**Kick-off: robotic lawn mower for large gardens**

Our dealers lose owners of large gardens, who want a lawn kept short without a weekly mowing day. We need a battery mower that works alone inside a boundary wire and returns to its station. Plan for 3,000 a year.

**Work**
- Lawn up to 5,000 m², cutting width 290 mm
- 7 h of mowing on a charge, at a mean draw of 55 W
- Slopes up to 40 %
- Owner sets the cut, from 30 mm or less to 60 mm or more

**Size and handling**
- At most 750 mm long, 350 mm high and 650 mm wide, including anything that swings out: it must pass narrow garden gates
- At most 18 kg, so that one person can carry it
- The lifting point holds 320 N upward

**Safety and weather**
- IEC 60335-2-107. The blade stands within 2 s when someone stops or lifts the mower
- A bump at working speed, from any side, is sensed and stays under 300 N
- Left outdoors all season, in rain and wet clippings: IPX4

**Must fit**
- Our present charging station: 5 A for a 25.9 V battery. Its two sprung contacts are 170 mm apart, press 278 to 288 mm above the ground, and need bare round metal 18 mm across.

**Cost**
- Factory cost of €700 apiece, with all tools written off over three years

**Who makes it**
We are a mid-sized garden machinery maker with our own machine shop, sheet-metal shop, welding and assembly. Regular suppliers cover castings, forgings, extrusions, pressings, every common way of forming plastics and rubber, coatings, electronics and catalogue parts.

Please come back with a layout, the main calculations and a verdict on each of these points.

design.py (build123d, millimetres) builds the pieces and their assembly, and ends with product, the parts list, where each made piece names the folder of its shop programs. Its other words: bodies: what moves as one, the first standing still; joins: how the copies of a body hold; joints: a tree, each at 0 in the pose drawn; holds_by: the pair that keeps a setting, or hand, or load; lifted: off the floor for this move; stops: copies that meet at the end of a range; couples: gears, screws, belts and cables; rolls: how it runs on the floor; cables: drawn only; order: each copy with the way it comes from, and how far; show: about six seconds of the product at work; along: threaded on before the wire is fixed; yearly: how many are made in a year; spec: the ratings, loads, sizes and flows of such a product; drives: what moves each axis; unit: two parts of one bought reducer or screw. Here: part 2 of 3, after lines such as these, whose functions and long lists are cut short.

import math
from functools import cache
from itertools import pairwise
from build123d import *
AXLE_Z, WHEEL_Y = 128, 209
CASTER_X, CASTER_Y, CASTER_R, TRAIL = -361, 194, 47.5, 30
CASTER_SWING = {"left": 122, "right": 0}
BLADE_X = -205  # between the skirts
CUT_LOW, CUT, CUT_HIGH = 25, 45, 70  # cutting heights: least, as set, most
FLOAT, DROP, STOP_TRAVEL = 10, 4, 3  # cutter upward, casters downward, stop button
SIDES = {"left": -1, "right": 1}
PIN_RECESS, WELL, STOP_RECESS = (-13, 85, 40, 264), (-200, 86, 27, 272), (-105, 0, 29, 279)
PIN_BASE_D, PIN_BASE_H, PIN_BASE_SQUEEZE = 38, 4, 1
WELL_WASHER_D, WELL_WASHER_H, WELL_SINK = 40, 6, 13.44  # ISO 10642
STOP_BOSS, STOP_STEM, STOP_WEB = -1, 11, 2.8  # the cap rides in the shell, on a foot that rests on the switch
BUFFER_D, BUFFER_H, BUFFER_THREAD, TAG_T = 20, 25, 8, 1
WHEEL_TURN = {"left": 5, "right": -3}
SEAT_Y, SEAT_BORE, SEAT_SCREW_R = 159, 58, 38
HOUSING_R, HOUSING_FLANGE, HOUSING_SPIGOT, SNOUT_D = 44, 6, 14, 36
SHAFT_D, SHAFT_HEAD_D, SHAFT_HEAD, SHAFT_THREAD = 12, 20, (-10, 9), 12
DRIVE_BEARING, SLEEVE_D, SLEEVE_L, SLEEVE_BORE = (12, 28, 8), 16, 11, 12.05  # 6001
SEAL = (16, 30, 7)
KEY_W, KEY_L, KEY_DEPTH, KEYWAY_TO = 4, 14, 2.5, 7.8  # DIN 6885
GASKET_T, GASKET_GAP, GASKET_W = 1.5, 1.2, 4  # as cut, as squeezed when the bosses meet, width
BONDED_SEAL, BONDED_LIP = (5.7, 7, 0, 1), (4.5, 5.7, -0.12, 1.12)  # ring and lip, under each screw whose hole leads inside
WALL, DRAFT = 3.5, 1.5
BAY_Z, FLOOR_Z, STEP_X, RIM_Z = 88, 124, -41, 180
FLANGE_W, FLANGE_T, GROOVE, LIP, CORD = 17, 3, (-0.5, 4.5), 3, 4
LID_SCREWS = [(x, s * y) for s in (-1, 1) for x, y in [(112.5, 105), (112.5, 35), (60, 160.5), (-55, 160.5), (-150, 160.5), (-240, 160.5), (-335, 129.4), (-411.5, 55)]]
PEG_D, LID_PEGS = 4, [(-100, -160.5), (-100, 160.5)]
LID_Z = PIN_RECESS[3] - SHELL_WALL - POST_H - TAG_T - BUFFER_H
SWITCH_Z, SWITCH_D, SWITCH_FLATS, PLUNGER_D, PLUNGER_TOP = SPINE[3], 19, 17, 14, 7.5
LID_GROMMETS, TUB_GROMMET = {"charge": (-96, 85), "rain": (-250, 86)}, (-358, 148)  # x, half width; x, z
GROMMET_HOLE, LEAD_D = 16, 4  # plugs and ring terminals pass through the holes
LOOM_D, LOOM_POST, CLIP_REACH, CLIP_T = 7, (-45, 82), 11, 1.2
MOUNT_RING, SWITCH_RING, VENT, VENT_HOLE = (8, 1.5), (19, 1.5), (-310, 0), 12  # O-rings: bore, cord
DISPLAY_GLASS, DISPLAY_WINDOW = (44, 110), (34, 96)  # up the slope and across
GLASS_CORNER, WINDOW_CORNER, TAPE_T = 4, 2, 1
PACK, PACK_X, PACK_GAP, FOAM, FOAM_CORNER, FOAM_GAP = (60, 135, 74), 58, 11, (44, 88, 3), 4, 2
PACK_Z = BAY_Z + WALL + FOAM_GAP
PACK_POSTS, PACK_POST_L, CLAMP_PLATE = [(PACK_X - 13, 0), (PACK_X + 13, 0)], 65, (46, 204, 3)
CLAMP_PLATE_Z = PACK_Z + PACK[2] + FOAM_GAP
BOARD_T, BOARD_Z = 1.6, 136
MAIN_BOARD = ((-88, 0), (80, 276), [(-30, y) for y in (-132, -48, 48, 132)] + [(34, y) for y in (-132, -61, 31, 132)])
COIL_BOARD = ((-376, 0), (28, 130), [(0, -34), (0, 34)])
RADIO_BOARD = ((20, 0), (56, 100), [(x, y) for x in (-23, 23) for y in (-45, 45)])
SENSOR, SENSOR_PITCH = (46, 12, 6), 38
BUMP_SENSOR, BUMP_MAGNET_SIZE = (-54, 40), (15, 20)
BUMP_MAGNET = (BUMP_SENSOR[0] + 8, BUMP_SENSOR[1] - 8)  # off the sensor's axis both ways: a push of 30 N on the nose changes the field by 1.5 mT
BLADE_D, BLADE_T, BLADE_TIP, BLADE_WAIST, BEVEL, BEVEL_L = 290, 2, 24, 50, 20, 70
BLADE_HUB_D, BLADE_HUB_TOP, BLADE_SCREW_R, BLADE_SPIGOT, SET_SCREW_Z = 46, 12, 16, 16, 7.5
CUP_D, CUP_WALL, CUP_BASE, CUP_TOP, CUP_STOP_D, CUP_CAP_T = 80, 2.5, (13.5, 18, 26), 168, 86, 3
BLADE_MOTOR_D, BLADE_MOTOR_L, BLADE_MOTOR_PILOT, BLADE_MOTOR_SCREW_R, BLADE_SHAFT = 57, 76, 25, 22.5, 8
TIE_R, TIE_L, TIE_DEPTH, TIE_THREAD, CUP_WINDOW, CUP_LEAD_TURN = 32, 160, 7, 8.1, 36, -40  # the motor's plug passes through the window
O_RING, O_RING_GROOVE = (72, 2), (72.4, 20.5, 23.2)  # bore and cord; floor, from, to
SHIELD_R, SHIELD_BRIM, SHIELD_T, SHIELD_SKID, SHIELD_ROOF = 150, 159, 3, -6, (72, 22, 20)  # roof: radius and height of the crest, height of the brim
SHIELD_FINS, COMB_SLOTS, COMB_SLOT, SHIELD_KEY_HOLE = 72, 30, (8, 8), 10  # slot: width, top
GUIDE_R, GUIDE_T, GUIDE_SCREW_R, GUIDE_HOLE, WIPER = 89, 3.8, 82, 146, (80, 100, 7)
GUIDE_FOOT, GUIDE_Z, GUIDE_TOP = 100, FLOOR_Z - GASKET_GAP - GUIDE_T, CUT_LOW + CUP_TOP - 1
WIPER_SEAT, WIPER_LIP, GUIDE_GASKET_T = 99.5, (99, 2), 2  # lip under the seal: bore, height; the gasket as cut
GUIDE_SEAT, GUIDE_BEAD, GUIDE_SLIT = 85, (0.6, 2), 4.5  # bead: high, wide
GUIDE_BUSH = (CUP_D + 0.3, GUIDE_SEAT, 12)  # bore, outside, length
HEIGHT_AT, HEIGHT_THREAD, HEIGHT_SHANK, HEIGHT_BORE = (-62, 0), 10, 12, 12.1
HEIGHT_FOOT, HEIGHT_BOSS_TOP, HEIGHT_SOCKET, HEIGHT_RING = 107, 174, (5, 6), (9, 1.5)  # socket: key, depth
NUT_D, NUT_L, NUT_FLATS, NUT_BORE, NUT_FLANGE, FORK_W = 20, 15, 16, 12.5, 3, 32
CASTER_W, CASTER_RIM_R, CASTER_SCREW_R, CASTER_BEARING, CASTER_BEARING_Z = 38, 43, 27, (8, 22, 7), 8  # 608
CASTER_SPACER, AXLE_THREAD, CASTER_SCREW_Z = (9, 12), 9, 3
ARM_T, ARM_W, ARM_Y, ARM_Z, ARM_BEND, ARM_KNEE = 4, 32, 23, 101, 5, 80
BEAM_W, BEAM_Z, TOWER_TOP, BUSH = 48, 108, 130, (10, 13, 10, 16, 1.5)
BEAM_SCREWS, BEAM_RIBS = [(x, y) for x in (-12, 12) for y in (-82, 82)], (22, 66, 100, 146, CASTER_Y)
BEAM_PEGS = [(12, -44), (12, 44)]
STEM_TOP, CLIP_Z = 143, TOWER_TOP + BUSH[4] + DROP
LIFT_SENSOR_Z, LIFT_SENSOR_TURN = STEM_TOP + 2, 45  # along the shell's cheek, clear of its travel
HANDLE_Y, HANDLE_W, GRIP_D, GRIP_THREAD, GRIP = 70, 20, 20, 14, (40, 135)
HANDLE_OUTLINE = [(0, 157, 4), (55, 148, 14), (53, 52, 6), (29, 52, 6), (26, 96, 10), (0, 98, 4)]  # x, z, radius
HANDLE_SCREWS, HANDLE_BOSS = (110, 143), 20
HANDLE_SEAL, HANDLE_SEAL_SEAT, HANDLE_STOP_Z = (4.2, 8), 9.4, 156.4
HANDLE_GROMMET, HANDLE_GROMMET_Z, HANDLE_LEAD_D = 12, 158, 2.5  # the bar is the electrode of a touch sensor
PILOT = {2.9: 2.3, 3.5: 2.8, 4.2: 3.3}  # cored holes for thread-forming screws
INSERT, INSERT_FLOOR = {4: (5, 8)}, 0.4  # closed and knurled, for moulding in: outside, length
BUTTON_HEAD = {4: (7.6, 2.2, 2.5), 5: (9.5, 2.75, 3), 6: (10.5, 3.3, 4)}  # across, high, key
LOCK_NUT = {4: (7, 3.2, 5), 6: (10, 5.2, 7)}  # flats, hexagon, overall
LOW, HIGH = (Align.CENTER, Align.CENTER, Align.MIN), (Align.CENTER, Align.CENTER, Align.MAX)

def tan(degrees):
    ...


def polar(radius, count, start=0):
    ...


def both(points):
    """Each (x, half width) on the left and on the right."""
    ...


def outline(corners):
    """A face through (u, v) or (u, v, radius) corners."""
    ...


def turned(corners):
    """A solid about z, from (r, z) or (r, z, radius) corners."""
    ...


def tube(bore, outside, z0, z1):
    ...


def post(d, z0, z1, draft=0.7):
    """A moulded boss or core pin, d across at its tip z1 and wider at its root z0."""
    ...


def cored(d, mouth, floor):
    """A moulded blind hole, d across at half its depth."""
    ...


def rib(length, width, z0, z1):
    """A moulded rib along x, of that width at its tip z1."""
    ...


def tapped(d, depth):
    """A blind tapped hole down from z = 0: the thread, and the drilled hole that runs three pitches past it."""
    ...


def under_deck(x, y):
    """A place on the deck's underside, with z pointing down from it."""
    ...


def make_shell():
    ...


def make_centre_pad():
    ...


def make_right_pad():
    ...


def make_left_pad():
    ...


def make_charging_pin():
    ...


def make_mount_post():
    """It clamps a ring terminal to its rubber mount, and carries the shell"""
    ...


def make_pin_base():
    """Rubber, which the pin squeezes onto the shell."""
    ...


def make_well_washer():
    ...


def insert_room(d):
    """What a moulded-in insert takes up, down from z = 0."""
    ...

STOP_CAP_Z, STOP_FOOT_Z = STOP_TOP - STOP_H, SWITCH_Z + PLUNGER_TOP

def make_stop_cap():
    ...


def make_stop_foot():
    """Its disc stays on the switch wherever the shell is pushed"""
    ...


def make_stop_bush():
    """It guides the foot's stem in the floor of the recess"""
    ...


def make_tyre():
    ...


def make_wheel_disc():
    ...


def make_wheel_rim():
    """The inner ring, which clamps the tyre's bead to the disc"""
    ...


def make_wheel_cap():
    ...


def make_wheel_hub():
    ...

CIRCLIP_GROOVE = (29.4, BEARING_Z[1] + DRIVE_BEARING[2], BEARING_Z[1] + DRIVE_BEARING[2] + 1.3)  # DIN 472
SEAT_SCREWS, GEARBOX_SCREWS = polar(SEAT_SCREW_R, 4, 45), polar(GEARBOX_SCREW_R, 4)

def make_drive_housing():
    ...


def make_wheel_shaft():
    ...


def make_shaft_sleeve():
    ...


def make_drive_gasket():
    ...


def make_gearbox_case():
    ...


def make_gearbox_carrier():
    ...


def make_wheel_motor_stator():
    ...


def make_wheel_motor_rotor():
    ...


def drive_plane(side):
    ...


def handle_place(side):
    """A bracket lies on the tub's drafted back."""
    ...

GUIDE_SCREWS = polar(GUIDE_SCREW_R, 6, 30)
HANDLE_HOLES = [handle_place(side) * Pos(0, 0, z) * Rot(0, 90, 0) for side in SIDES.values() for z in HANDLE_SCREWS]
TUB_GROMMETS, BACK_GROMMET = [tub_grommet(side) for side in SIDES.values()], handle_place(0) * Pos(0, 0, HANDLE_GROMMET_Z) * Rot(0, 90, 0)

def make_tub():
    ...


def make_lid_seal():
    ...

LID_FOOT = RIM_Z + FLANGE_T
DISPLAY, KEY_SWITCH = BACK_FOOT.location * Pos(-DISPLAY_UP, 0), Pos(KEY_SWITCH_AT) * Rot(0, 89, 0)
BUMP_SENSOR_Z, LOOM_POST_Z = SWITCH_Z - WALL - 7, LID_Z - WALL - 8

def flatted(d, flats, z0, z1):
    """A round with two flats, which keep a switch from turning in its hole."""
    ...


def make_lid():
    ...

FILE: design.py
def make_handle_bracket():
    shape = outline(HANDLE_OUTLINE).wire()

    def layer(inset, y):
        return Plane.XZ.offset(y) * Face(shape.offset_2d(-inset) if inset else shape)

    half = HANDLE_W / 2
    with BuildPart() as bracket:
        for side in (1, -1):
            loft([layer(0, 0), layer(0.12, side * half)], ruled=True)
        for side in (1, -1):
            loft([layer(WALL, side * WALL / 2), layer(WALL - 0.2, side * half)], ruled=True, mode=Mode.SUBTRACT)
            with Locations(Plane.XZ):
                for x, z, length, turn in ((27.5, 121, 51, 0), (40.5, 88, 24, 0), (41, 87.5, 68, 90)):
                    with Locations(Pos(x, z) * Rot(0, 0, turn)):
                        add(rib(length, 1.8, 0, side * (half - 1)))
        with Locations([Pos(1, 0, z) * Rot(0, 90, 0) for z in HANDLE_SCREWS]):
            add(turned([(0, 0), (4.2, 0), (4.2, HANDLE_BOSS, 2), (0, HANDLE_BOSS)]))
            add([cored(PILOT[4.2], -1.2, HANDLE_BOSS - 3), tube(0, HANDLE_SEAL_SEAT, -1.2, GASKET_GAP - 1)], mode=Mode.SUBTRACT)
        with Locations((GRIP[0], 0, GRIP[1])):
            Cylinder(3.3, HANDLE_W, rotation=(90, 0, 0), mode=Mode.SUBTRACT)
    return bracket.part


GRIP_L = 2 * HANDLE_Y - WALL - TAG_T  # a ring terminal lies on its left end


def make_handle_bar():
    with BuildPart() as bar:
        Cylinder(GRIP_D / 2, GRIP_L)
        with Locations([Rot(turn, 0, 0) * Pos(0, 0, GRIP_L / 2) for turn in (0, 180)]):
            add(tapped(6, GRIP_THREAD), mode=Mode.SUBTRACT)
    return bar.part


def plate(size, radius, holes=(), d=0):
    with BuildPart() as part:
        with BuildSketch():
            RectangleRounded(*size[:2], radius)
            if holes:
                with Locations(holes):
                    Circle(d / 2, mode=Mode.SUBTRACT)
        extrude(amount=size[2])
    return part.part


def make_battery_clamp():
    return plate(CLAMP_PLATE, 6, [(x - PACK_X, y) for x, y in PACK_POSTS], 4.5)


def make_battery_pad():
    return plate(FOAM, FOAM_CORNER)


def make_battery_pack():
    """Three rows of seven 18650 cells in holders of 19 pitch, with their protection board on top, in a shrink sleeve."""
    with BuildPart() as pack:
        with BuildSketch():
            RectangleRounded(*PACK[:2], 9)
        extrude(amount=PACK[2])
        fillet(pack.edges().filter_by(Plane.XY), 1.5)
    return pack.part


def make_main_board():
    return plate((*MAIN_BOARD[1], BOARD_T), 2, MAIN_BOARD[2], 3.2)


def make_coil_board():
    return plate((*COIL_BOARD[1], BOARD_T), 2, COIL_BOARD[2], 3.2)


def make_radio_board():
    return plate((*RADIO_BOARD[1], BOARD_T), 2, RADIO_BOARD[2], 3.2)


def make_display():
    with BuildPart() as display:
        add(plate((*DISPLAY_GLASS, 2), GLASS_CORNER))
        Box(DISPLAY_WINDOW[0] - 2, DISPLAY_WINDOW[1] - 2, 8, align=HIGH)
    return display.part


def make_display_tape():
    """A frame of double-sided acrylic foam tape: it bonds and seals the glass, and gives as the lid grows"""
    with BuildPart() as tape:
        with BuildSketch():
            RectangleRounded(*DISPLAY_GLASS, GLASS_CORNER)
            RectangleRounded(*DISPLAY_WINDOW, WINDOW_CORNER, mode=Mode.SUBTRACT)
        extrude(amount=TAPE_T)
    return tape.part


def make_hall_sensor():
    return plate(SENSOR, 3, [(-SENSOR_PITCH / 2, 0), (SENSOR_PITCH / 2, 0)], 3.2)


# Cutting unit

BLADE_SCREWS, BLADE_MOTOR_SCREWS, TIE_RODS = polar(BLADE_SCREW_R, 4, 45), polar(BLADE_MOTOR_SCREW_R, 4, 45), polar(TIE_R, 3, 60)
SHIELD_SCREWS = polar(TIE_R, 6, 30)
CUP_THREADS = [(TIE_RODS, CUP_BASE[2], -1), (SHIELD_SCREWS, CUP_BASE[0], 1)]  # places, face, way in
BLADE_TIP_X = math.sqrt(BLADE_D ** 2 - BLADE_TIP ** 2) / 2


def blade_edges():
    """The eight cutting edges, each with the steel on its left, and a little past the tip."""
    tip, root = Vector(BLADE_TIP_X, -BLADE_TIP / 2), Vector(*polar(BLADE_WAIST, 1, -45)[0])
    way = (tip - root).normalized()
    a, b = tip - way * BEVEL_L, tip + way * 5
    return [[p.rotate(Axis.Z, 90 * k) for p in edge] for k in range(4) for edge in ((a, b), (Vector(b.X, -b.Y), Vector(a.X, -a.Y)))]


def blade_blank():
    arm = [Vector(BLADE_TIP_X, -BLADE_TIP / 2), Vector(BLADE_TIP_X, BLADE_TIP / 2), Vector(*polar(BLADE_WAIST, 1, 45)[0])]
    with BuildSketch() as blank:
        add(outline([(*tuple(p.rotate(Axis.Z, 90 * k))[:2], radius) for k in range(4) for p, radius in zip(arm, (0, 0, 12))]))
        Circle(BLADE_SPIGOT / 2 + 0.1, mode=Mode.SUBTRACT)
        with Locations(BLADE_SCREWS):
            Circle(2.75, mode=Mode.SUBTRACT)
    return blank.sketch


def make_blade():
    wedge = outline([(0, 0), (3 / tan(BEVEL), 3), (-1, 3), (-1, 0)])
    with BuildPart() as blade:
        extrude(blade_blank(), BLADE_T)
        for a, b in blade_edges():  # it runs both ways
            extrude(Plane(a, x_dir=Vector(0, 0, 1).cross(b - a), z_dir=b - a) * wedge, (b - a).length, dir=b - a, mode=Mode.SUBTRACT)
    return blade.part


BLADE_HUB_END, BLADE_SHAFT_END = CUP_BASE[2] - 3, 3.5
BLADE_HUB_UPPER = [(SEAL[0] / 2 - 0.5, BLADE_HUB_END), (SEAL[0] / 2, BLADE_HUB_END - 1.5), (SEAL[0] / 2, BLADE_HUB_TOP), (BLADE_HUB_D / 2 - 0.5, BLADE_HUB_TOP), (BLADE_HUB_D / 2, BLADE_HUB_TOP - 0.5)]
BLADE_HUB_LOWER = [(BLADE_SPIGOT / 2 - 0.4, 0.2), (BLADE_SPIGOT / 2, 0.6), (BLADE_SPIGOT / 2, BLADE_T), (BLADE_HUB_D / 2, BLADE_T)]


def make_blade_hub():
    bore = BLADE_SHAFT / 2
    with BuildPart() as hub:
        add(turned([*BLADE_HUB_UPPER, *BLADE_HUB_LOWER[::-1], (2.25, 0.2), (2.25, BLADE_SHAFT_END), (bore, BLADE_SHAFT_END), (bore, BLADE_HUB_END - 0.4), (bore + 0.4, BLADE_HUB_END)]))
        with Locations([(*p, 0) for p in BLADE_SCREWS]):
            Cylinder(2.5, BLADE_HUB_TOP, align=LOW, mode=Mode.SUBTRACT)
        with Locations(Pos(0, 0, SET_SCREW_Z) * Rot(0, 90, 0)):
            Cylinder(2.5, BLADE_HUB_D / 2, align=LOW, mode=Mode.SUBTRACT)
    return hub.part


CUP_BORE = 75.6  # where the tube is bored for the base and its O-ring
CUP_TUBE_SEAT = [(CUP_BORE / 2 + 0.5, CUP_BASE[1]), (CUP_BORE / 2, CUP_BASE[1] + 1.5), (CUP_BORE / 2, CUP_BASE[2] + 0.5), (CUP_D / 2 - CUP_WALL, CUP_BASE[2] + 1.5)]
CUP_BASE_OUTSIDE = [(CUP_BORE / 2 - 0.9, CUP_BASE[2]), (CUP_BORE / 2 - 0.07, CUP_BASE[2] - 0.8), (CUP_BORE / 2 - 0.07, CUP_BASE[1]), (CUP_STOP_D / 2, CUP_BASE[1]), (CUP_STOP_D / 2, CUP_BASE[0] + 1), (CUP_STOP_D / 2 - 1, CUP_BASE[0])]
CUP_BASE_PILOT = [(BLADE_MOTOR_PILOT / 2 + 0.4, CUP_BASE[2]), (BLADE_MOTOR_PILOT / 2, CUP_BASE[2] - 0.4), (BLADE_MOTOR_PILOT / 2, CUP_BASE[2] - 2.5), (10, CUP_BASE[2] - 2.5)]
CUP_BASE_SEAT = [(SEAL[1] / 2 + 0.3, CUP_BASE[0]), (SEAL[1] / 2, CUP_BASE[0] + 0.8), (SEAL[1] / 2, CUP_BASE[0] + SEAL[2] + 0.3), (10, CUP_BASE[0] + SEAL[2] + 0.3)]


def make_cup_base():
    with BuildPart() as base:
        add(turned([*CUP_BASE_OUTSIDE, *CUP_BASE_SEAT, *CUP_BASE_PILOT[::-1]]))
        with Locations([Pos(*p, CUP_BASE[0]) * Rot(180, 0, 0) for p in BLADE_MOTOR_SCREWS]):
            CounterBoreHole(2.25, 4, CUP_BASE[1] + BONDED_SEAL[3] - CUP_BASE[0])
        with Locations([Pos(*p, CUP_BASE[2]) for p in TIE_RODS] + [Pos(*p, CUP_BASE[0]) * Rot(180, 0, 0) for p in SHIELD_SCREWS]):
            add(tapped(4, TIE_THREAD), mode=Mode.SUBTRACT)
        add(tube(O_RING_GROOVE[0], CUP_D, *O_RING_GROOVE[1:]), mode=Mode.SUBTRACT)
    return base.part


def make_cup_tube():
    with BuildPart() as cup:
        add(turned([*CUP_TUBE_SEAT, (CUP_D / 2 - CUP_WALL, CUP_TOP), (CUP_D / 2, CUP_TOP), (CUP_D / 2, CUP_BASE[1])]))
    return cup.part


def make_cup_cap():
    """Its fork hangs the cutter on the height nut, and keeps both from turning."""
    r, reach = CUP_STOP_D / 2 + 1, NUT_FLATS / 2 - HEIGHT_AT[0]
    with BuildPart() as cap:
        with BuildSketch() as blank:
            Circle(r)
            RectangleRounded(reach, FORK_W, 3, align=(Align.MAX, Align.CENTER))
            fillet([v for v in blank.vertices() if abs(math.hypot(v.X, v.Y) - r) < 0.01 and v.X < 0 and v.Y], 3)
            with Locations((HEIGHT_AT[0] - NUT_D / 2, 0)):
                RectangleRounded(2 * NUT_D + 1, NUT_FLATS + 0.4, 3, mode=Mode.SUBTRACT)
            Circle(CUP_WINDOW / 2, mode=Mode.SUBTRACT)
            with Locations(TIE_RODS):
                Circle(2.25, mode=Mode.SUBTRACT)
        extrude(amount=CUP_CAP_T)
    return cap.part


SHIELD_PARTING = SHIELD_ROOF[2] - SHIELD_T


def make_blade_shield():
    """A roof and a skirt that reaches below the blade, with a comb in front. Its fins are the skids by which the ground lifts the cutter."""
    (crest_r, crest, brim), seat, hub, pilot = SHIELD_ROOF, CUP_BASE[0], BLADE_HUB_D / 2 + 1, CUP_STOP_D / 2 + 0.2
    with BuildPart() as shield:
        add(turned([(hub, seat), (pilot, seat), (pilot + 0.1, seat + 2), (crest_r, crest, 20), (SHIELD_BRIM - 0.1, brim, 1.5), (SHIELD_BRIM, SHIELD_PARTING), (SHIELD_R + SHIELD_T, SHIELD_PARTING),
                    (SHIELD_R + SHIELD_T - 0.3, SHIELD_SKID), (SHIELD_R + 0.3, SHIELD_SKID), (SHIELD_R, SHIELD_PARTING + 0.2, 2.5), (crest_r + 0.4, crest - SHIELD_T, 17),
                    (pilot + SHIELD_T + 0.1, seat - 0.4, 1), (pilot + SHIELD_T - 0.2, seat - SHIELD_T, 1), (hub, seat - SHIELD_T)]))
        with PolarLocations(SHIELD_BRIM - 4.2, SHIELD_FINS):
            add(rib(7, 3, SHIELD_PARTING + 0.5, SHIELD_SKID))
        add(turned([(SHIELD_R + 2, SHIELD_SKID), (SHIELD_R + 12, SHIELD_SKID), (SHIELD_R + 12, SHIELD_SKID + 10)]), mode=Mode.SUBTRACT)
        pitch = 360 / SHIELD_FINS
        with PolarLocations(SHIELD_R + SHIELD_T / 2, COMB_SLOTS, start_angle=180 - pitch * (COMB_SLOTS - 1) / 2, angular_range=pitch * COMB_SLOTS):
            add(rib(3 * SHIELD_T, COMB_SLOT[0], SHIELD_SKID - 1, COMB_SLOT[1]), mode=Mode.SUBTRACT)
        for points, d in ((SHIELD_SCREWS, 4.5), ([HEIGHT_AT], SHIELD_KEY_HOLE)):
            with Locations(points):
                add(tube(0, d, 0, crest), mode=Mode.SUBTRACT)
    return shield.part


def make_blade_motor_stator():
    face, back = CUP_BASE[2], CUP_BASE[2] + BLADE_MOTOR_L
    with BuildPart() as stator:
        add(turned([(4.05, face - 2), (BLADE_MOTOR_PILOT / 2 - 0.02, face - 2), (BLADE_MOTOR_PILOT / 2 - 0.02, face), (BLADE_MOTOR_D / 2, face), (BLADE_MOTOR_D / 2, back, 2), (0, back), (0, back - 3),
                    (4.05, back - 3), (4.05, back - 14), (15, back - 14), (15, face + 10), (4.05, face + 10)]))
        with Locations([(*p, face) for p in BLADE_MOTOR_SCREWS]):
            Cylinder(2, 10, align=LOW, mode=Mode.SUBTRACT)
    return stator.part


def make_blade_motor_rotor():
    face, back, r = CUP_BASE[2], CUP_BASE[2] + BLADE_MOTOR_L, BLADE_SHAFT / 2 - 0.005
    with BuildPart() as rotor:
        add(turned([(2, BLADE_SHAFT_END), (r, BLADE_SHAFT_END), (r, face + 10.1), (14.5, face + 10.1), (14.5, back - 14.1), (r, back - 14.1), (r, back - 4), (0, back - 4), (0, BLADE_SHAFT_END + 11), (2, BLADE_SHAFT_END + 11)]))
        with Locations((BLADE_SHAFT / 2 - 0.5, 0, 0)):
            Box(2, BLADE_SHAFT, 15, align=(Align.MIN, Align.CENTER, Align.MIN), mode=Mode.SUBTRACT)
    return rotor.part


WIPER_Z = GUIDE_FOOT + WIPER_LIP[1] - 0.5  # the lip bears on the seal's chamfer
GUIDE_BUSH_Z = (WIPER_Z + WIPER[2], GUIDE_TOP - GUIDE_BUSH[2])
GUIDE_GROOVES = [(GUIDE_SEAT + 2 * GUIDE_BEAD[0] + 0.2, *(z + (GUIDE_BUSH[2] + side * (GUIDE_BEAD[1] + 0.4)) / 2 for side in (-1, 1))) for z in GUIDE_BUSH_Z]
WIPER_GROOVE = (WIPER_SEAT, GUIDE_FOOT + WIPER_LIP[1], GUIDE_BUSH_Z[0] - 0.3)
HEIGHT_LEAD_IN = HEIGHT_BORE + 1.4


def guide_seats(stock):
    """Both bushes' seats, each from its mouth to its shoulder; with stock, drafted as they are moulded."""
    (low, high), length, seat = GUIDE_BUSH_Z, GUIDE_BUSH[2], GUIDE_SEAT / 2
    return [[(seat + 0.4 - stock, mouth), (seat - stock, mouth + 0.6 * inward), (seat - 1.5 * stock, mouth + length * inward), (seat - land, mouth + length * inward)]
            for mouth, inward, land in ((low, 1, 0.9), (high + length, -1, 1.6))]


def moulded_guide():
    """A flanged tube with a bush at each end, 83.5 apart overall: a lift at the shield's rim binds only if friction passes 0.27."""
    seal, seat, deck, low, (lower, upper) = WIPER[1] / 2, GUIDE_SEAT / 2, GUIDE_Z + GUIDE_T, GUIDE_BUSH_Z[0], guide_seats(0.3)
    with BuildPart() as guide:
        with PolarLocations((seat + GUIDE_HOLE / 2) / 2 - 1, 6, start_angle=30):  # gussets
            add(rib(GUIDE_HOLE / 2 - seat - 6, 1.5, GUIDE_Z + 1, GUIDE_TOP - 26))
        add(turned([(GUIDE_HOLE / 2, deck), (GUIDE_HOLE / 2, GUIDE_TOP), (seat - 12, GUIDE_TOP)]), mode=Mode.SUBTRACT)
        add(turned([(GUIDE_R, GUIDE_Z), (GUIDE_R - 0.1, deck), (seal + 0.2, deck, 1), (seal, low + 3, 1), (seat + 3.1, low + 3, 1), (seat + 2.3, GUIDE_TOP), (0, GUIDE_TOP),
                    (0, GUIDE_FOOT), (seal + 3, GUIDE_FOOT), (seal + 3.2, GUIDE_Z, 1)]), rotation=(0, 0, 30))
        with PolarLocations(seal - 2, 6, start_angle=30):  # their feet, in the groove round the tube
            add(rib(8, 2.6, low + 2, deck))
        add([Pos(HEIGHT_AT) * post(HEIGHT_SHANK + 6, GUIDE_Z + 1, HEIGHT_BOSS_TOP), Pos(1 - seal, 0) * rib(12, 1.6, GUIDE_Z + 1, HEIGHT_BOSS_TOP - 4), Pos(2 - seal, 0) * rib(8, 2.8, low + 2, deck)])
        add(turned([(0, GUIDE_FOOT), (seal + 0.3, GUIDE_FOOT), (WIPER_LIP[0] / 2, WIPER_Z), (WIPER_LIP[0] / 2 - 0.1, low), *lower, *upper[::-1], (0, GUIDE_TOP)]), mode=Mode.SUBTRACT)
        add(Pos(HEIGHT_AT) * cored(HEIGHT_SHANK - 1, GUIDE_Z, HEIGHT_BOSS_TOP), mode=Mode.SUBTRACT)
        with PolarLocations(GUIDE_HOLE / 2 - 2.3, 12, start_angle=15):  # lugs that centre the gasket, and the guide in the tub's floor
            add(rib(4, 2, GUIDE_Z + 1, FLOOR_Z + 3))
        with Locations(GUIDE_SCREWS):  # these bosses bear on the tub, outside the gasket
            add(post(8.5, GUIDE_Z + 1, FLOOR_Z))
            add(tube(0, 4.6, GUIDE_Z, FLOOR_Z), mode=Mode.SUBTRACT)
    return guide.part


def make_cutter_guide():
    """The cup's seal snaps in behind a lip, which keeps it when the nylon swells."""
    with BuildPart() as guide:
        add(moulded_guide())
        add([turned([*seat, (0, seat[-1][1]), (0, seat[0][1])]) for seat in guide_seats(0)] + [tube(0, *groove) for groove in (WIPER_GROOVE, *GUIDE_GROOVES)], mode=Mode.SUBTRACT)
        with Locations(Pos(*HEIGHT_AT, GUIDE_Z) * Rot(180, 0, 0)):
            CounterSinkHole(HEIGHT_BORE / 2, HEIGHT_LEAD_IN / 2, HEIGHT_BOSS_TOP - GUIDE_Z, 90)
    return guide.part


def make_guide_bush():
    """A slit ring, which springs into its seat and catches there by its bead."""
    (bore, outside, length), (high, wide) = GUIDE_BUSH, GUIDE_BEAD
    r, ledge = outside / 2, (length + wide) / 2
    with BuildPart() as bush:
        add(turned([(bore / 2, length - 0.5), (bore / 2 + 0.5, length), (r - 0.5, length), (r, length - 0.5), (r, ledge), (r + high, ledge), (r + high, ledge - wide / 2), (r, ledge - wide),
                    (r, 0.5), (r - 0.5, 0), (bore / 2 + 0.5, 0), (bore / 2, 0.5)]))
        Box(outside, GUIDE_SLIT, length, align=(Align.MIN, Align.CENTER, Align.MIN), mode=Mode.SUBTRACT)
    return bush.part


def make_guide_gasket():
    """Closed-cell EPDM sponge, soft enough for the thin flange and floor to keep it squeezed between the screws."""
    return make_ring(GUIDE_HOLE, GUIDE_HOLE + 2 * GASKET_W, 0, GUIDE_GASKET_T)


E_CLIP = (8, 16, 1)  # groove, outside, thickness
HEIGHT_SHOULDER, HEIGHT_TOP, HEIGHT_END_THREAD = CUT_LOW + CUP_TOP - NUT_L, CUT_HIGH + CUP_TOP, 9
HEIGHT_CLIP_Z, HEIGHT_RING_Z = (GUIDE_Z - E_CLIP[2] - 0.2, HEIGHT_BOSS_TOP), GUIDE_Z + 7
HEIGHT_UPPER = [(HEIGHT_THREAD / 2 - 1, HEIGHT_TOP), (HEIGHT_THREAD / 2, HEIGHT_TOP - 1), (HEIGHT_THREAD / 2, HEIGHT_SHOULDER), (HEIGHT_SHANK / 2, HEIGHT_SHOULDER)]
HEIGHT_GROOVES = {"lower clip": (E_CLIP[0], HEIGHT_CLIP_Z[0] - 0.1, HEIGHT_CLIP_Z[0] + E_CLIP[2]), "O-ring": (HEIGHT_BORE - 2 * GASKET_GAP, HEIGHT_RING_Z - 1.05, HEIGHT_RING_Z + 1.05),
                  "upper clip": (E_CLIP[0], HEIGHT_CLIP_Z[1] - 0.1, HEIGHT_CLIP_Z[1] + E_CLIP[2]), "relief": (7.8, HEIGHT_SHOULDER, HEIGHT_SHOULDER + 3)}
HEIGHT_PILOT_Z = HEIGHT_FOOT + HEIGHT_SOCKET[1] + 1


def make_height_screw():
    """A 5 mm key turns it from below, through the shield: 1.5 mm of cutting height a turn."""
    key, depth = HEIGHT_SOCKET
    with BuildPart() as screw:
        add(turned([(0, HEIGHT_TOP), *HEIGHT_UPPER, (HEIGHT_SHANK / 2, HEIGHT_FOOT), (key / 2 + 0.7, HEIGHT_FOOT), (key / 2, HEIGHT_FOOT + 0.7), (key / 2, HEIGHT_PILOT_Z), (0, HEIGHT_PILOT_Z + key / 2 * tan(31))]))
        add([tube(d, HEIGHT_SHANK + 1, z0, z1) for d, z0, z1 in HEIGHT_GROOVES.values()] + [hexagon(key, HEIGHT_FOOT, HEIGHT_FOOT + depth)], mode=Mode.SUBTRACT)
        with Locations((0, 0, HEIGHT_TOP)):
            add(tapped(4, HEIGHT_END_THREAD), mode=Mode.SUBTRACT)
    return screw.part


NUT_NECK = CUP_CAP_T + FLOAT


def make_height_nut():
    """The cap's fork rests on its shoulder at z = 0, and can ride up its neck."""
    with BuildPart() as nut:
        add(tube(HEIGHT_THREAD, NUT_D, -NUT_L, NUT_NECK + NUT_FLANGE))
        add(tube(0, NUT_BORE, 0, NUT_NECK + NUT_FLANGE), mode=Mode.SUBTRACT)
        with Locations(both([(0, (NUT_FLATS + NUT_D) / 2)])):
            Box(NUT_D, NUT_D, NUT_NECK, align=LOW, mode=Mode.SUBTRACT)
    return nut.part


# Casters

BEAM_SWIVELS = both([(0, CASTER_Y)])
BEAM_POSTS = [(x, side * (CASTER_Y + y)) for side in SIDES.values() for x, y in polar(SENSOR_PITCH / 2, 2, LIFT_SENSOR_TURN)]
BEAM_POST_PILOT, BEAM_POST_HOLE = 2.6, 11  # for ST2.9 tapping screws in cast aluminium: drill, depth


@cache
def cast_beam():
    """A ribbed channel that reaches out under the tub's nose to both swivels"""
    bore, middle = BUSH[1] / 2, (BEAM_Z + TOWER_TOP) / 2
    with BuildSketch(Plane.XY.offset(BEAM_Z)) as pockets:
        SlotCenterToCenter(2 * CASTER_Y, BEAM_W - 6, rotation=90)
        Rectangle(2, 2 * CASTER_Y + BEAM_W, mode=Mode.SUBTRACT)
        with Locations([(0, side * y) for y in BEAM_RIBS for side in SIDES.values()]):
            Rectangle(BEAM_W, 2, mode=Mode.SUBTRACT)
        with Locations(BEAM_SWIVELS):
            Circle(bore + 3, mode=Mode.SUBTRACT)
        fillet(pockets.vertices(), 2.5)
    with BuildPart() as beam:
        with BuildSketch(Plane.XY.offset(FLOOR_Z)):
            SlotCenterToCenter(2 * CASTER_Y, BEAM_W, rotation=90)
        extrude(amount=BEAM_Z - FLOOR_Z, taper=1.5)
        extrude(pockets.sketch, FLOOR_Z - WALL - BEAM_Z, taper=3, mode=Mode.SUBTRACT)
        fillet([e for e in beam.edges() if abs(e.center().Z - FLOOR_Z + WALL) < 0.01], 1)
        with Locations(BEAM_SWIVELS):
            add(post(2 * bore + 6, FLOOR_Z, TOWER_TOP, 2.5))
            add(turned([(0, BEAM_Z), (bore + 0.4, BEAM_Z), (bore - 0.2, BEAM_Z + 0.75), (bore - 0.75, middle), (bore - 0.2, TOWER_TOP - 0.75), (bore + 0.4, TOWER_TOP), (0, TOWER_TOP)]), mode=Mode.SUBTRACT)
        with Locations(BEAM_POSTS):
            add(post(6.4, FLOOR_Z, LIFT_SENSOR_Z, 1.2))
        fillet([edge for wire in beam.faces().filter_by(Plane.XY).sort_by(SortBy.AREA)[-1].inner_wires() for edge in wire.edges()], 0.8)
    return beam.part


def make_caster_beam():
    with BuildPart() as beam:
        add(cast_beam())
        with Locations(BEAM_SWIVELS):
            add(tube(0, BUSH[1], BEAM_Z, TOWER_TOP), mode=Mode.SUBTRACT)
        with Locations([(*p, LIFT_SENSOR_Z) for p in BEAM_POSTS]):
            Hole(BEAM_POST_PILOT / 2, BEAM_POST_HOLE)
        with Locations([(*p, FLOOR_Z) for p in BEAM_SCREWS]):
            Hole(2.25)
        with Locations([(*p, FLOOR_Z) for p in BEAM_PEGS]):
            Hole(PEG_D / 2 + 0.1)
    return beam.part


def arm_leg():
    """The arm's upright part: straight down from the bend, then swept back to the axle."""
    half, way = ARM_W / 2, Vector(TRAIL, CASTER_R - ARM_KNEE).normalized()
    across, mitre, end = Vector(-way.Y, way.X) * half, half * way.X / (1 - way.Y), Vector(TRAIL, CASTER_R)
    with BuildSketch() as leg:
        add(outline([(half, ARM_Z - ARM_BEND), (-half, ARM_Z - ARM_BEND), (-half, ARM_KNEE - mitre, 34), tuple(end - across)[:2], tuple(end + across)[:2], (half, ARM_KNEE + mitre, 10)]))
        with Locations(end):
            Circle(half)
            Circle(2.75, mode=Mode.SUBTRACT)
    return leg.sketch


def arm_top():
    """It narrows over the tread, which has 8 mm of room for mud."""
    root, tip = ARM_Y - ARM_BEND, BUSH[3] / 2 + 1
    with BuildSketch() as top:
        add(outline([(ARM_W / 2, root), (-ARM_W / 2, root), (-tip, -tip - 2, 8), (tip, -tip - 2, 8)]))
        Circle(4.1, mode=Mode.SUBTRACT)
    return top.sketch


def make_right_arm():
    with BuildPart() as arm:
        extrude(Plane.XY.offset(ARM_Z) * arm_top(), ARM_T, dir=(0, 0, 1))
        extrude(Plane.XZ.offset(-ARM_Y) * arm_leg(), ARM_T, dir=(0, 1, 0))
        revolve(Pos(0, ARM_Y + ARM_T / 2, ARM_Z - ARM_BEND) * Face.make_rect(ARM_W, ARM_T), Axis((0, ARM_Y - ARM_BEND, ARM_Z - ARM_BEND), (1, 0, 0)), 90)
    return arm.part


def make_left_arm():
    with BuildPart() as arm:
        add(make_right_arm().mirror(Plane.XZ))
    return arm.part


STEM_COLLAR, STEM_END, STEM_R = (ARM_Z + ARM_T, BEAM_Z - BUSH[4]), ARM_Z, BUSH[0] / 2 - 0.02
STEM_UPPER = [(STEM_R - 0.4, STEM_TOP), (STEM_R, STEM_TOP - 0.6), (STEM_R, STEM_COLLAR[1]), (BUSH[3] / 2, STEM_COLLAR[1])]
STEM_LOWER = [(2.5, STEM_END), (4, STEM_END + 1.5), (4, STEM_COLLAR[0]), (BUSH[3] / 2, STEM_COLLAR[0])]  # a TIG weld fills the chamfer, flush with the arm
MAGNET_POCKET, CLIP_GROOVE = 5.05, (E_CLIP[0], CLIP_Z, CLIP_Z + E_CLIP[2] + 0.1)


def make_caster_stem():
    with BuildPart() as stem:
        add(turned([(0, STEM_TOP - 3), (MAGNET_POCKET / 2, STEM_TOP - 3), (MAGNET_POCKET / 2, STEM_TOP), *STEM_UPPER, *STEM_LOWER[::-1], (0, STEM_END)]))
        add(tube(CLIP_GROOVE[0], BUSH[1], *CLIP_GROOVE[1:]), mode=Mode.SUBTRACT)
    return stem.part


BEARING_FACE = CASTER_BEARING_Z + CASTER_BEARING[2]
AXLE_OUTSIDE = [(3.6, 0.2 - BEARING_FACE), (3.995, 0.8 - BEARING_FACE), (3.995, BEARING_FACE), (6, BEARING_FACE), (6, ARM_Y - 2.5), (8, ARM_Y - 2), (8, ARM_Y)]


def make_caster_axle():
    with BuildPart() as axle:
        add(turned([(0, 0.2 - BEARING_FACE), *AXLE_OUTSIDE, (0, ARM_Y)]))
        with Locations(Pos(0, 0, ARM_Y), Pos(0, 0, 0.2 - BEARING_FACE) * Rot(180, 0, 0)):
            add(tapped(5, AXLE_THREAD), mode=Mode.SUBTRACT)
    return axle.part


def make_caster_spacer():
    with BuildPart() as spacer:
        add(tube(*CASTER_SPACER, -CASTER_BEARING_Z, CASTER_BEARING_Z))
    return spacer.part


CASTER_SEAT = CASTER_BEARING[1] / 2 - 0.03

CASTER_BORE = [(CASTER_SEAT + 0.4, CASTER_BEARING_Z - 0.6), (CASTER_SEAT, CASTER_BEARING_Z), (CASTER_SEAT, BEARING_FACE), (8.8, BEARING_FACE)]


def moulded_half():
    face, seat = CASTER_W / 2, CASTER_SEAT
    with BuildPart() as half:
        add(turned([(CASTER_RIM_R + 0.2, 1.5), (CASTER_RIM_R - 0.1, face), (12.5, face), (12, face + 1), (9, face + 1), (8.8, BEARING_FACE), (seat - 0.4, BEARING_FACE),
                    (seat - 0.25, CASTER_BEARING_Z - 0.6), (seat + 2.3, CASTER_BEARING_Z - 0.6), (seat + 2.5, face - 2.5), (CASTER_RIM_R - 2.6, face - 2.5, 1), (CASTER_RIM_R - 2.3, 1.5)]))
        with PolarLocations((seat + CASTER_RIM_R) / 2, 4, start_angle=45):
            add(rib(CASTER_RIM_R - seat - 3, 1.6, face - 2, CASTER_BEARING_Z))
        with Locations(polar(CASTER_SCREW_R, 2)):
            add(post(6.4, face - 2, 0))
            add(cored(PILOT[2.9], 0, face - 2.5), mode=Mode.SUBTRACT)
        with Locations(polar(CASTER_SCREW_R, 2, 90)):
            add(post(10, face - 2, 0))
            add([post(6.2, face, CASTER_SCREW_Z), tube(0, 3.2, 0, CASTER_SCREW_Z)], mode=Mode.SUBTRACT)
    return half.part


def make_caster_half():
    """Two alike, a quarter turn apart, hold the bearings and the tread."""
    with BuildPart() as half:
        add(moulded_half())
        add(turned([*CASTER_BORE, (0, BEARING_FACE), (0, CASTER_BORE[0][1])]), mode=Mode.SUBTRACT)
    return half.part


def make_caster_tread():
    half = [(CASTER_RIM_R - 2.4, 1.7), (CASTER_RIM_R - 0.4, 1.7), (CASTER_RIM_R - 0.4, CASTER_W / 2), (CASTER_R - 0.6, CASTER_W / 2, 3)]
    with BuildPart() as tread:
        add(turned([*half, (CASTER_R, 0), *((r, -z, *radius) for r, z, *radius in half[::-1])]))
    return tread.part


# Bought parts

def hexagon(flats, z0, z1):
    return Solid.extrude(Face(Wire.make_polygon([(*p, z0) for p in polar(flats / math.sqrt(3), 6)])), (0, 0, z1 - z0))


def screw(d, length, head, key):
    """A shank under a head of (r, z) corners with a hexagon socket."""
    top = head[-1][1]
    with BuildPart() as part:
        add(turned([(0, -length), (0.38 * d, -length), (d / 2, 0.12 * d - length), *head, (0, top)]))
        add(hexagon(key, top - 0.55 * key, top), mode=Mode.SUBTRACT)
    return part.part


def make_cap_screw(d, length):
    r = 0.75 * d + 0.5
    return screw(d, length, [(d / 2, 0), (r, 0), (r, 0.9 * d), (r - 0.1 * d, d)], d - 1)


def make_button_screw(d, length):
    across, high, key = BUTTON_HEAD[d]
    return screw(d, length, [(d / 2, 0), (across / 2, 0), (across / 2, 0.15 * high), (0.4 * across, 0.72 * high, d / 2), (0.22 * across, high)], key)


def make_well_screw():
    return screw(6, 16, [(3, -3.72), (6.72, 0)], 4)


def make_set_screw():
    return screw(5, 16, [(2.5, 0)], 2.5)


def make_tapping_screw(d, length):
    with BuildPart() as part:
        add(turned([(0, -length), (0.1 * d, -length), (d / 2, 0.8 * d - length), (d / 2, 0), (0.95 * d, 0), (0.95 * d, 0.48 * d), (0.62 * d, 0.83 * d), (0, 0.83 * d)]))
        with Locations([Pos(0, 0, 0.83 * d) * Rot(0, 0, turn) for turn in (0, 90)]):
            Box(d, 0.22 * d, 0.45 * d, align=HIGH, mode=Mode.SUBTRACT)
    return part.part


def make_lock_nut(d):
    flats, high, overall = LOCK_NUT[d]
    with BuildPart() as nut:
        add([hexagon(flats, 0, high), post(0.8 * flats, high, overall, 20)])
        add(tube(0, d, 0, overall), mode=Mode.SUBTRACT)
    return nut.part


def make_ring(bore, outside, z0, z1):
    """A washer, gasket, magnet, pin or rod."""
    with BuildPart() as ring:
        add(tube(bore, outside, z0, z1))
    return ring.part


def make_bearing_ring(size, inner):
    bore, outside, width = size
    between = bore + 0.32 * (outside - bore)
    with BuildPart() as ring:
        add(tube(bore, between, 0, width) if inner else tube(between + 0.6, outside, 0, width))
        chamfer(ring.edges().filter_by(GeomType.CIRCLE).group_by(SortBy.RADIUS)[0 if inner else -1], 0.3)
    return ring.part


def make_circlip():
    with BuildPart() as circlip:
        add(tube(24, CIRCLIP_GROOVE[0], 0, 1.2))
        Box(20, 8, 4, align=(Align.MIN, Align.CENTER, Align.CENTER), mode=Mode.SUBTRACT)
    return circlip.part


def make_lip_seal(size):
    """Its air side lies on z = 0."""
    r, h, w = size[0] / 2, (size[1] - size[0]) / 2, size[2]
    ring = [(0.93, 0), (1, 0.1), (1, 0.9), (0.93, 1), (0.76, 1), (0.72, 0.28)]
    lip = [(0.3, 0.28), (0.3, 0.76), (0.36, 0.88), (0.23, 0.95), (-0.04, 0.72), (0.205, 0.28), (-0.02, 0.1), (-0.02, 0.04), (0.22, 0)]
    with BuildPart() as seal:
        add(turned([(r + a * h, b * w) for a, b in ring] + [(r + a * w, b * w) for a, b in lip]))
    return seal.part


def make_key():
    with BuildPart() as key:
        with BuildSketch(Plane.YZ):
            SlotOverall(KEY_L, KEY_W, rotation=90)
        extrude(amount=KEY_W)
    return key.part


def make_bush():
    bore, outside, length, flange, thick = BUSH
    with BuildPart() as bush:
        add([tube(bore, flange, 0, thick), tube(bore, outside, thick - length, 0)])
        chamfer(bush.edges().filter_by(GeomType.CIRCLE).group_by(SortBy.RADIUS)[0], 0.4)
    return bush.part


def make_clip():
    with BuildPart() as clip:
        add(tube(*E_CLIP[:2], 0, E_CLIP[2]))
        Box(10, 6.5, 3, align=(Align.MIN, Align.CENTER, Align.CENTER), mode=Mode.SUBTRACT)
    return clip.part


def make_standoff():
    with BuildPart() as standoff:
        add([hexagon(7, 0, PACK_POST_L), tube(0, 4, -7, 0)])
        add(tube(0, 4, PACK_POST_L - 12, PACK_POST_L), mode=Mode.SUBTRACT)
    return standoff.part


def make_caster_plug():
    with BuildPart() as plug:
        add(turned([(0, 1.5), (12, 1.2, 0.8), (12, 0), (9, 0), (9.3, -1), (9.15, -3), (8.6, -4), (7.6, -4), (7.6, 0), (0, 0)]))
    return plug.part


def make_o_ring(bore, cord):
    with BuildPart() as ring:
        Torus((bore + cord) / 2, cord / 2)
    return ring.part


def make_insert(d):
    with BuildPart() as insert:
        add(insert_room(d))
        Cylinder(d / 2, INSERT[d][1] - INSERT_FLOOR, align=HIGH, mode=Mode.SUBTRACT)
    return insert.part


LOOM_AXIS = (0, CLIP_REACH, LOOM_D / 2 + CLIP_T)


def make_cable_clip():
    """Its screw hole is at the origin, and the cable runs along x."""
    with BuildPart() as clip:
        with BuildSketch(Plane.YZ):
            with Locations(LOOM_AXIS[1:]):
                Circle(LOOM_AXIS[2])
            with Locations((-5, 0)):
                Rectangle(CLIP_REACH + 5, 2 * CLIP_T, align=Align.MIN)
            with Locations(LOOM_AXIS[1:]):
                Circle(LOOM_D / 2, mode=Mode.SUBTRACT)
        extrude(amount=4.5, both=True)
        Hole(2.15)
    return clip.part


def make_grommet(hole, bore, panel):
    with BuildPart() as grommet:
        add(turned([(bore / 2, -panel - 2), (hole / 2, -panel - 2), (hole / 2 + 0.9, -panel - 0.5), (hole / 2 + 0.9, -panel), (hole / 2, -panel), (hole / 2, 0), (hole / 2 + 2, 0), (hole / 2 + 2, 2, 1), (bore / 2, 2)]))
    return grommet.part


def make_mount_foot():
    with BuildPart() as foot:
        add([tube(0, BUFFER_D - 0.6, 0, 2), tube(0, 6, -18, 0)])
    return foot.part


def mount_bush():
    return tube(0, 9, BUFFER_H - BUFFER_THREAD - 1, BUFFER_H)


def make_mount_head():
    with BuildPart() as head:
        add([tube(0, BUFFER_D - 0.6, BUFFER_H - 2, BUFFER_H), mount_bush()])
        add(tube(0, 6, BUFFER_H - BUFFER_THREAD, BUFFER_H), mode=Mode.SUBTRACT)
    return head.part


def make_mount_rubber():
    with BuildPart() as rubber:
        add(tube(0, BUFFER_D, 2, BUFFER_H - 2))
        add(mount_bush(), mode=Mode.SUBTRACT)
    return rubber.part


def make_ring_terminal():
    with BuildPart() as terminal:
        with BuildSketch():
            Circle(7.5)
            Rectangle(16, 5, align=(Align.MAX, Align.CENTER))
            Circle(3.2, mode=Mode.SUBTRACT)
        extrude(amount=TAG_T)
        add(Pos(-14, 0, -2) * Rot(0, -90, 0) * tube(0, 5.6, 0, 12))
    return terminal.part


SWITCH_THREAD, SWITCH_END = 16, -30


def switch_body():
    with BuildPart() as body:
        add(turned([(0, 3), (11.2, 3), (12, 2.2), (12, 0), (SWITCH_D / 2, 0), (SWITCH_D / 2, -SWITCH_THREAD), (8.4, -SWITCH_THREAD), (8.4, SWITCH_END), (0, SWITCH_END)]))
        with GridLocations(9, 5, 2, 2):
            add(Solid.make_box(0.5, 2.8, 7, Plane((-0.25, -1.4, SWITCH_END - 7))))
    return body.part


def make_stop_switch():
    with BuildPart() as body:
        add(switch_body())
        add([tube(0, PLUNGER_D + 0.1, -10, 3), tube(0, PLUNGER_D + 2.2, -10 - STOP_TRAVEL, -8)], mode=Mode.SUBTRACT)
    return body.part


def make_stop_plunger():
    with BuildPart() as plunger:
        add(turned([(0, PLUNGER_TOP), (PLUNGER_D / 2, PLUNGER_TOP, 1), (PLUNGER_D / 2, -8), (PLUNGER_D / 2 + 1, -8), (PLUNGER_D / 2 + 1, -10), (0, -10)]))
    return plunger.part


def make_key_switch():
    with BuildPart() as body:
        add(switch_body())
        add(tube(0, SWITCH_D + 1, -SWITCH_THREAD, 0) - flatted(SWITCH_D + 1, SWITCH_FLATS, -SWITCH_THREAD, 0), mode=Mode.SUBTRACT)
        add([tube(0, 12.1, -18, 3), tube(0, 14.2, -20, -18)], mode=Mode.SUBTRACT)
    return body.part


def make_safety_key():
    """The lock's barrel with the key in it."""
    with BuildPart() as key:
        with BuildSketch(Plane.XZ):
            Rectangle(8, 12, align=(Align.CENTER, Align.MIN))
            with Locations((0, 18)):
                RectangleRounded(22, 20, 7)
            with Locations((0, 23)):
                Circle(2.5, mode=Mode.SUBTRACT)
        extrude(amount=1.1, both=True)
        add([tube(0, 12, -18.05, 3), tube(0, 14, -19.95, -18.05)])
    return key.part


def make_panel_nut(d, flats):
    with BuildPart() as nut:
        add(hexagon(flats, -3, 0))
        add(tube(0, d, -3, 0), mode=Mode.SUBTRACT)
    return nut.part


# Places

HERE, OVER = Location(), Rot(180, 0, 0)
DRIVES = [drive_plane(side).location for side in SIDES.values()]
SHAFTS = [drive * Rot(0, 0, turn) for drive, turn in zip(DRIVES, WHEEL_TURN.values())]
WHEELS = [shaft * Pos(0, 0, WHEEL_Y - SEAT_Y) for shaft in SHAFTS]
GUIDE, CUTTER = Pos(BLADE_X, 0, 0), Pos(BLADE_X, 0, CUT)
TOWERS = [Pos(CASTER_X, side * CASTER_Y, 0) for side in SIDES.values()]
SWIVELS = [tower * Rot(0, 0, swing) for tower, swing in zip(TOWERS, CASTER_SWING.values())]
AXLES = [swivel * Pos(TRAIL, 0, CASTER_R) * Rot(-90 * side, 0, 0) for swivel, side in zip(SWIVELS, SIDES.values())]
HALVES = [axle * turn for axle in AXLES for turn in (HERE, OVER * Rot(0, 0, 90))]
GRIP_ENDS = [handle_place(side) * Pos(GRIP[0], 0, GRIP[1]) * Rot(-90 * side, 0, 0) for side in SIDES.values()]
PINS, WELLS = [Pos(*p, PIN_RECESS[3]) for p in both([PIN_RECESS])], [Pos(*p, WELL[3]) for p in both([WELL])]
MOUNTS = [place * Pos(0, 0, LID_Z - PIN_RECESS[3]) for place in PINS + WELLS]
TERMINALS = [mount * Pos(0, 0, BUFFER_H) * Rot(0, 0, -90 * side) for mount, side in zip(MOUNTS, 2 * [*SIDES.values()])] + [GRIP_ENDS[0] * Pos(0, 0, -WALL / 2 - TAG_T)]
STOP = Pos(STOP_RECESS[0], 0, 0)
SWITCH, HEIGHT = STOP * Pos(0, 0, SWITCH_Z), GUIDE * Pos(HEIGHT_AT)
GROMMETS = [Pos(*p, LID_Z) for p in both(LID_GROMMETS.values())] + TUB_GROMMETS
CLIPS = [CUTTER * Pos(*TIE_RODS[2], CUP_TOP + CUP_CAP_T) * Rot(0, 0, CUP_LEAD_TURN), Pos(*LOOM_POST, LOOM_POST_Z) * Rot(0, 0, -90) * OVER]
SENSOR_HOLES = [(-SENSOR_PITCH / 2, 0), (SENSOR_PITCH / 2, 0)]
SENSORS = [tower * Pos(0, 0, LIFT_SENSOR_Z) * Rot(0, 0, side * LIFT_SENSOR_TURN) for tower, side in zip(TOWERS, SIDES.values())] + [Pos(*p, BUMP_SENSOR_Z) * OVER for p in both([BUMP_SENSOR])]
GASKET_Z = -(GASKET_T + GASKET_GAP) / 2
PENNY_T, END_WASHER, ROD_TOP, PLUG_Z = 1.2, (4.3, 12, 0, 1), CUP_BASE[2] - TIE_DEPTH + TIE_L, BOARD_Z + BOARD_T + 6


def at(places, z, points=((0, 0),), turn=HERE):
    """At each place, each of the points at that height."""
    return [place * Pos(*p, z) * turn for place in places for p in points]


SEALED_SCREWS = at(DRIVES, HOUSING_FLANGE, GEARBOX_SCREWS) + at([CUTTER], CUP_BASE[1], BLADE_MOTOR_SCREWS) + at([CUTTER], BLADE_HUB_LOWER[0][1], turn=OVER)

if __name__ == "__main__":
    shell, centre_pad, left_pad, right_pad = make_shell(), make_centre_pad(), make_left_pad(), make_right_pad()
    charging_pin, pin_base, well_washer, well_screw, mount_post = make_charging_pin(), make_pin_base(), make_well_washer(), make_well_screw(), make_mount_post()
    stop_cap, stop_foot, stop_bush, key_switch, safety_key = make_stop_cap(), make_stop_foot(), make_stop_bush(), make_key_switch(), make_safety_key()
    tyre, wheel_disc, wheel_rim, wheel_cap, wheel_hub = make_tyre(), make_wheel_disc(), make_wheel_rim(), make_wheel_cap(), make_wheel_hub()
    drive_housing, wheel_shaft, shaft_sleeve, drive_gasket, key = make_drive_housing(), make_wheel_shaft(), make_shaft_sleeve(), make_drive_gasket(), make_key()
    gearbox_case, gearbox_carrier, wheel_stator, wheel_rotor = make_gearbox_case(), make_gearbox_carrier(), make_wheel_motor_stator(), make_wheel_motor_rotor()
    tub, lid, lid_seal, handle_bracket, handle_bar = make_tub(), make_lid(), make_lid_seal(), make_handle_bracket(), make_handle_bar()
    battery_pack, battery_pad, battery_clamp, standoff = make_battery_pack(), make_battery_pad(), make_battery_clamp(), make_standoff()
    main_board, coil_board, radio_board, display, hall_sensor = make_main_board(), make_coil_board(), make_radio_board(), make_display(), make_hall_sensor()
    display_tape = make_display_tape()
    stop_switch, stop_plunger, switch_nut, ring_terminal = make_stop_switch(), make_stop_plunger(), make_panel_nut(SWITCH_D, 22), make_ring_terminal()
    blade, blade_hub, blade_stator, blade_rotor = make_blade(), make_blade_hub(), make_blade_motor_stator(), make_blade_motor_rotor()
    cup_base, cup_tube, cup_cap, cutter_guide, guide_gasket = make_cup_base(), make_cup_tube(), make_cup_cap(), make_cutter_guide(), make_guide_gasket()
    blade_shield, guide_bush, height_screw, height_nut = make_blade_shield(), make_guide_bush(), make_height_screw(), make_height_nut()
    caster_beam, left_arm, right_arm, caster_stem, caster_axle = make_caster_beam(), make_left_arm(), make_right_arm(), make_caster_stem(), make_caster_axle()
    caster_spacer, caster_half, caster_tread, bush, clip = make_caster_spacer(), make_caster_half(), make_caster_tread(), make_bush(), make_clip()
    drive_inner, drive_outer, caster_inner, caster_outer = (make_bearing_ring(size, inner) for size in (DRIVE_BEARING, CASTER_BEARING) for inner in (True, False))
    lip_seal, wiper, set_screw, cable_clip = make_lip_seal(SEAL), make_lip_seal(WIPER), make_set_screw(), make_cable_clip()
    lead_grommet, handle_grommet, vent = make_grommet(GROMMET_HOLE, LEAD_D, WALL), make_grommet(HANDLE_GROMMET, HANDLE_LEAD_D, WALL), make_grommet(VENT_HOLE, 0, WALL)
    circlip, o_ring, height_ring, caster_plug = make_circlip(), make_o_ring(*O_RING), make_o_ring(*HEIGHT_RING), make_caster_plug()
    mount_foot, mount_rubber, mount_head = make_mount_foot(), make_mount_rubber(), make_mount_head()
    tap_29x9, tap_29x13, tap_35x9, tap_35x16, tap_42x16, tap_42x19 = (make_tapping_screw(*size) for size in ((2.9, 9.5), (2.9, 13), (3.5, 9.5), (3.5, 16), (4.2, 16), (4.2, 19)))
    button_4x8, button_4x10, button_4x12 = (make_button_screw(4, length) for length in (8, 10, 12))
    button_5x8, button_5x10, button_5x12, button_6x16 = (make_button_screw(*size) for size in ((5, 8), (5, 10), (5, 12), (6, 16)))
    cap_4x16, cap_4x30, nut_4, nut_6 = make_cap_screw(4, 16), make_cap_screw(4, 30), make_lock_nut(4), make_lock_nut(6)
    washer_5, washer_6, penny_washer, end_washer, insert_4 = make_ring(5.3, 10, 0, 1), make_ring(6.4, 12, 0, 1.6), make_ring(5.3, 20, 0, PENNY_T), make_ring(*END_WASHER), make_insert(4)
    handle_seal, mount_seal, switch_seal = make_ring(*HANDLE_SEAL, 0, GASKET_T), make_o_ring(*MOUNT_RING), make_o_ring(*SWITCH_RING)
    bonded_seal, bonded_lip, bump_magnet = make_ring(*BONDED_SEAL), make_ring(*BONDED_LIP), make_ring(0, BUMP_MAGNET_SIZE[0], 0, BUMP_MAGNET_SIZE[1])
    cross_pin, tie_rod, lift_magnet = make_ring(2.4, 4.08, 0, SHAFT_HEAD_D), make_ring(0, 4, -TIE_L, 0), make_ring(0, 5, 0, 3)

    assembly = Compound(children=[
        HERE * tub,  # Tub-1
        HERE * lid,  # Lid-1
        Pos(0, 0, RIM_Z - LIP / 2) * lid_seal,  # Lid seal-1
        *[place * tap_35x16 for place in at([HERE], LID_FOOT, LID_SCREWS)],  # Lid screw
        *[place * lead_grommet for place in GROMMETS],  # Lead grommet
        BACK_GROMMET * handle_grommet,  # Handle grommet-1
        *[place * cable_clip for place in CLIPS],  # Cable clip
        CLIPS[1] * Pos(0, 0, 2 * CLIP_T) * tap_35x9,  # Clip screw-1
        Pos(*VENT, LID_Z) * vent,  # Vent-1
        *[handle_place(side) * handle_bracket for side in SIDES.values()],  # Handle bracket
        *[place * handle_seal for place in at(HANDLE_HOLES, GASKET_Z + GASKET_GAP)],  # Handle seal
        handle_place(0) * Pos(GRIP[0], TAG_T / 2, GRIP[1]) * Rot(90, 0, 0) * handle_bar,  # Handle bar-1
        *[place * washer_6 for place in at(GRIP_ENDS, WALL / 2)],  # Handle washer
        *[place * button_6x16 for place in at(GRIP_ENDS, WALL / 2 + 1.6)],  # Handle screw
        *[place * tap_42x19 for place in at(HANDLE_HOLES, -WALL, turn=OVER)],  # Bracket screw

        HERE * shell,  # Shell-1
        HERE * centre_pad,  # Centre pad-1
        HERE * left_pad,  # Left pad-1
        HERE * right_pad,  # Right pad-1
        *[place * pin_base for place in PINS],  # Pin base
        *[place * charging_pin for place in at(PINS, PIN_BASE_H)],  # Charging pin
        *[place * well_washer for place in WELLS],  # Well washer
        *[place * well_screw for place in at(WELLS, WELL_WASHER_H)],  # Well screw
        *[place * mount_foot for place in MOUNTS],  # Mount foot
        *[place * mount_rubber for place in MOUNTS],  # Mount rubber
        *[place * mount_head for place in MOUNTS],  # Mount head
        *[place * mount_post for place in at(MOUNTS, BUFFER_H + TAG_T)],  # Mount post
        *[place * mount_seal for place in at(MOUNTS, -GASKET_GAP / 2)],  # Mount seal
        *[place * washer_6 for place in at(MOUNTS, -WALL, turn=OVER)],  # Mount washer
        *[place * nut_6 for place in at(MOUNTS, -WALL - 1.6, turn=OVER)],  # Mount nut
        *[place * ring_terminal for place in TERMINALS],  # Ring terminal
        *[under_deck(*p) * bump_magnet for p in both([BUMP_MAGNET])],  # Bump magnet
        SWITCH * stop_switch,  # Stop switch-1
        SWITCH * stop_plunger,  # Stop plunger-1
        KEY_SWITCH * key_switch,  # Key switch-1
        KEY_SWITCH * safety_key,  # Safety key-1
        *[place * switch_seal for place in at([SWITCH, KEY_SWITCH], -GASKET_GAP / 2)],  # Switch seal
        *[place * switch_nut for place in at([SWITCH, KEY_SWITCH], -WALL)],  # Switch nut
        STOP * Pos(0, 0, STOP_CAP_Z) * stop_cap,  # Stop cap-1
        STOP * Pos(0, 0, STOP_RECESS[3]) * stop_bush,  # Stop bush-1
        STOP * Pos(0, 0, STOP_FOOT_Z) * stop_foot,  # Stop foot-1
        STOP * Pos(0, 0, STOP_CAP_Z + STOP_BOSS - STOP_WEB) * OVER * tap_35x9,  # Stop screw-1

        *[place * battery_pack for place in at([HERE], PACK_Z, both([(PACK_X, (PACK[1] + PACK_GAP) / 2)]))],  # Battery pack
        *[place * battery_pad for z in (BAY_Z + WALL, CLAMP_PLATE_Z - FOAM[2]) for place in at([HERE], z, both([(PACK_X, (CLAMP_PLATE[1] - FOAM[1]) / 2)]))],  # Battery pad
        *[place * insert_4 for place in at([HERE], CLAMP_PLATE_Z - PACK_POST_L, PACK_POSTS)],  # Standoff insert
        *[place * standoff for place in at([HERE], CLAMP_PLATE_Z - PACK_POST_L, PACK_POSTS)],  # Standoff
        Pos(PACK_X, 0, CLAMP_PLATE_Z) * battery_clamp,  # Battery clamp-1
        *[place * button_4x12 for place in at([HERE], CLAMP_PLATE_Z + CLAMP_PLATE[2], PACK_POSTS)],  # Battery screw
        Pos(*MAIN_BOARD[0], BOARD_Z) * main_board,  # Main board-1
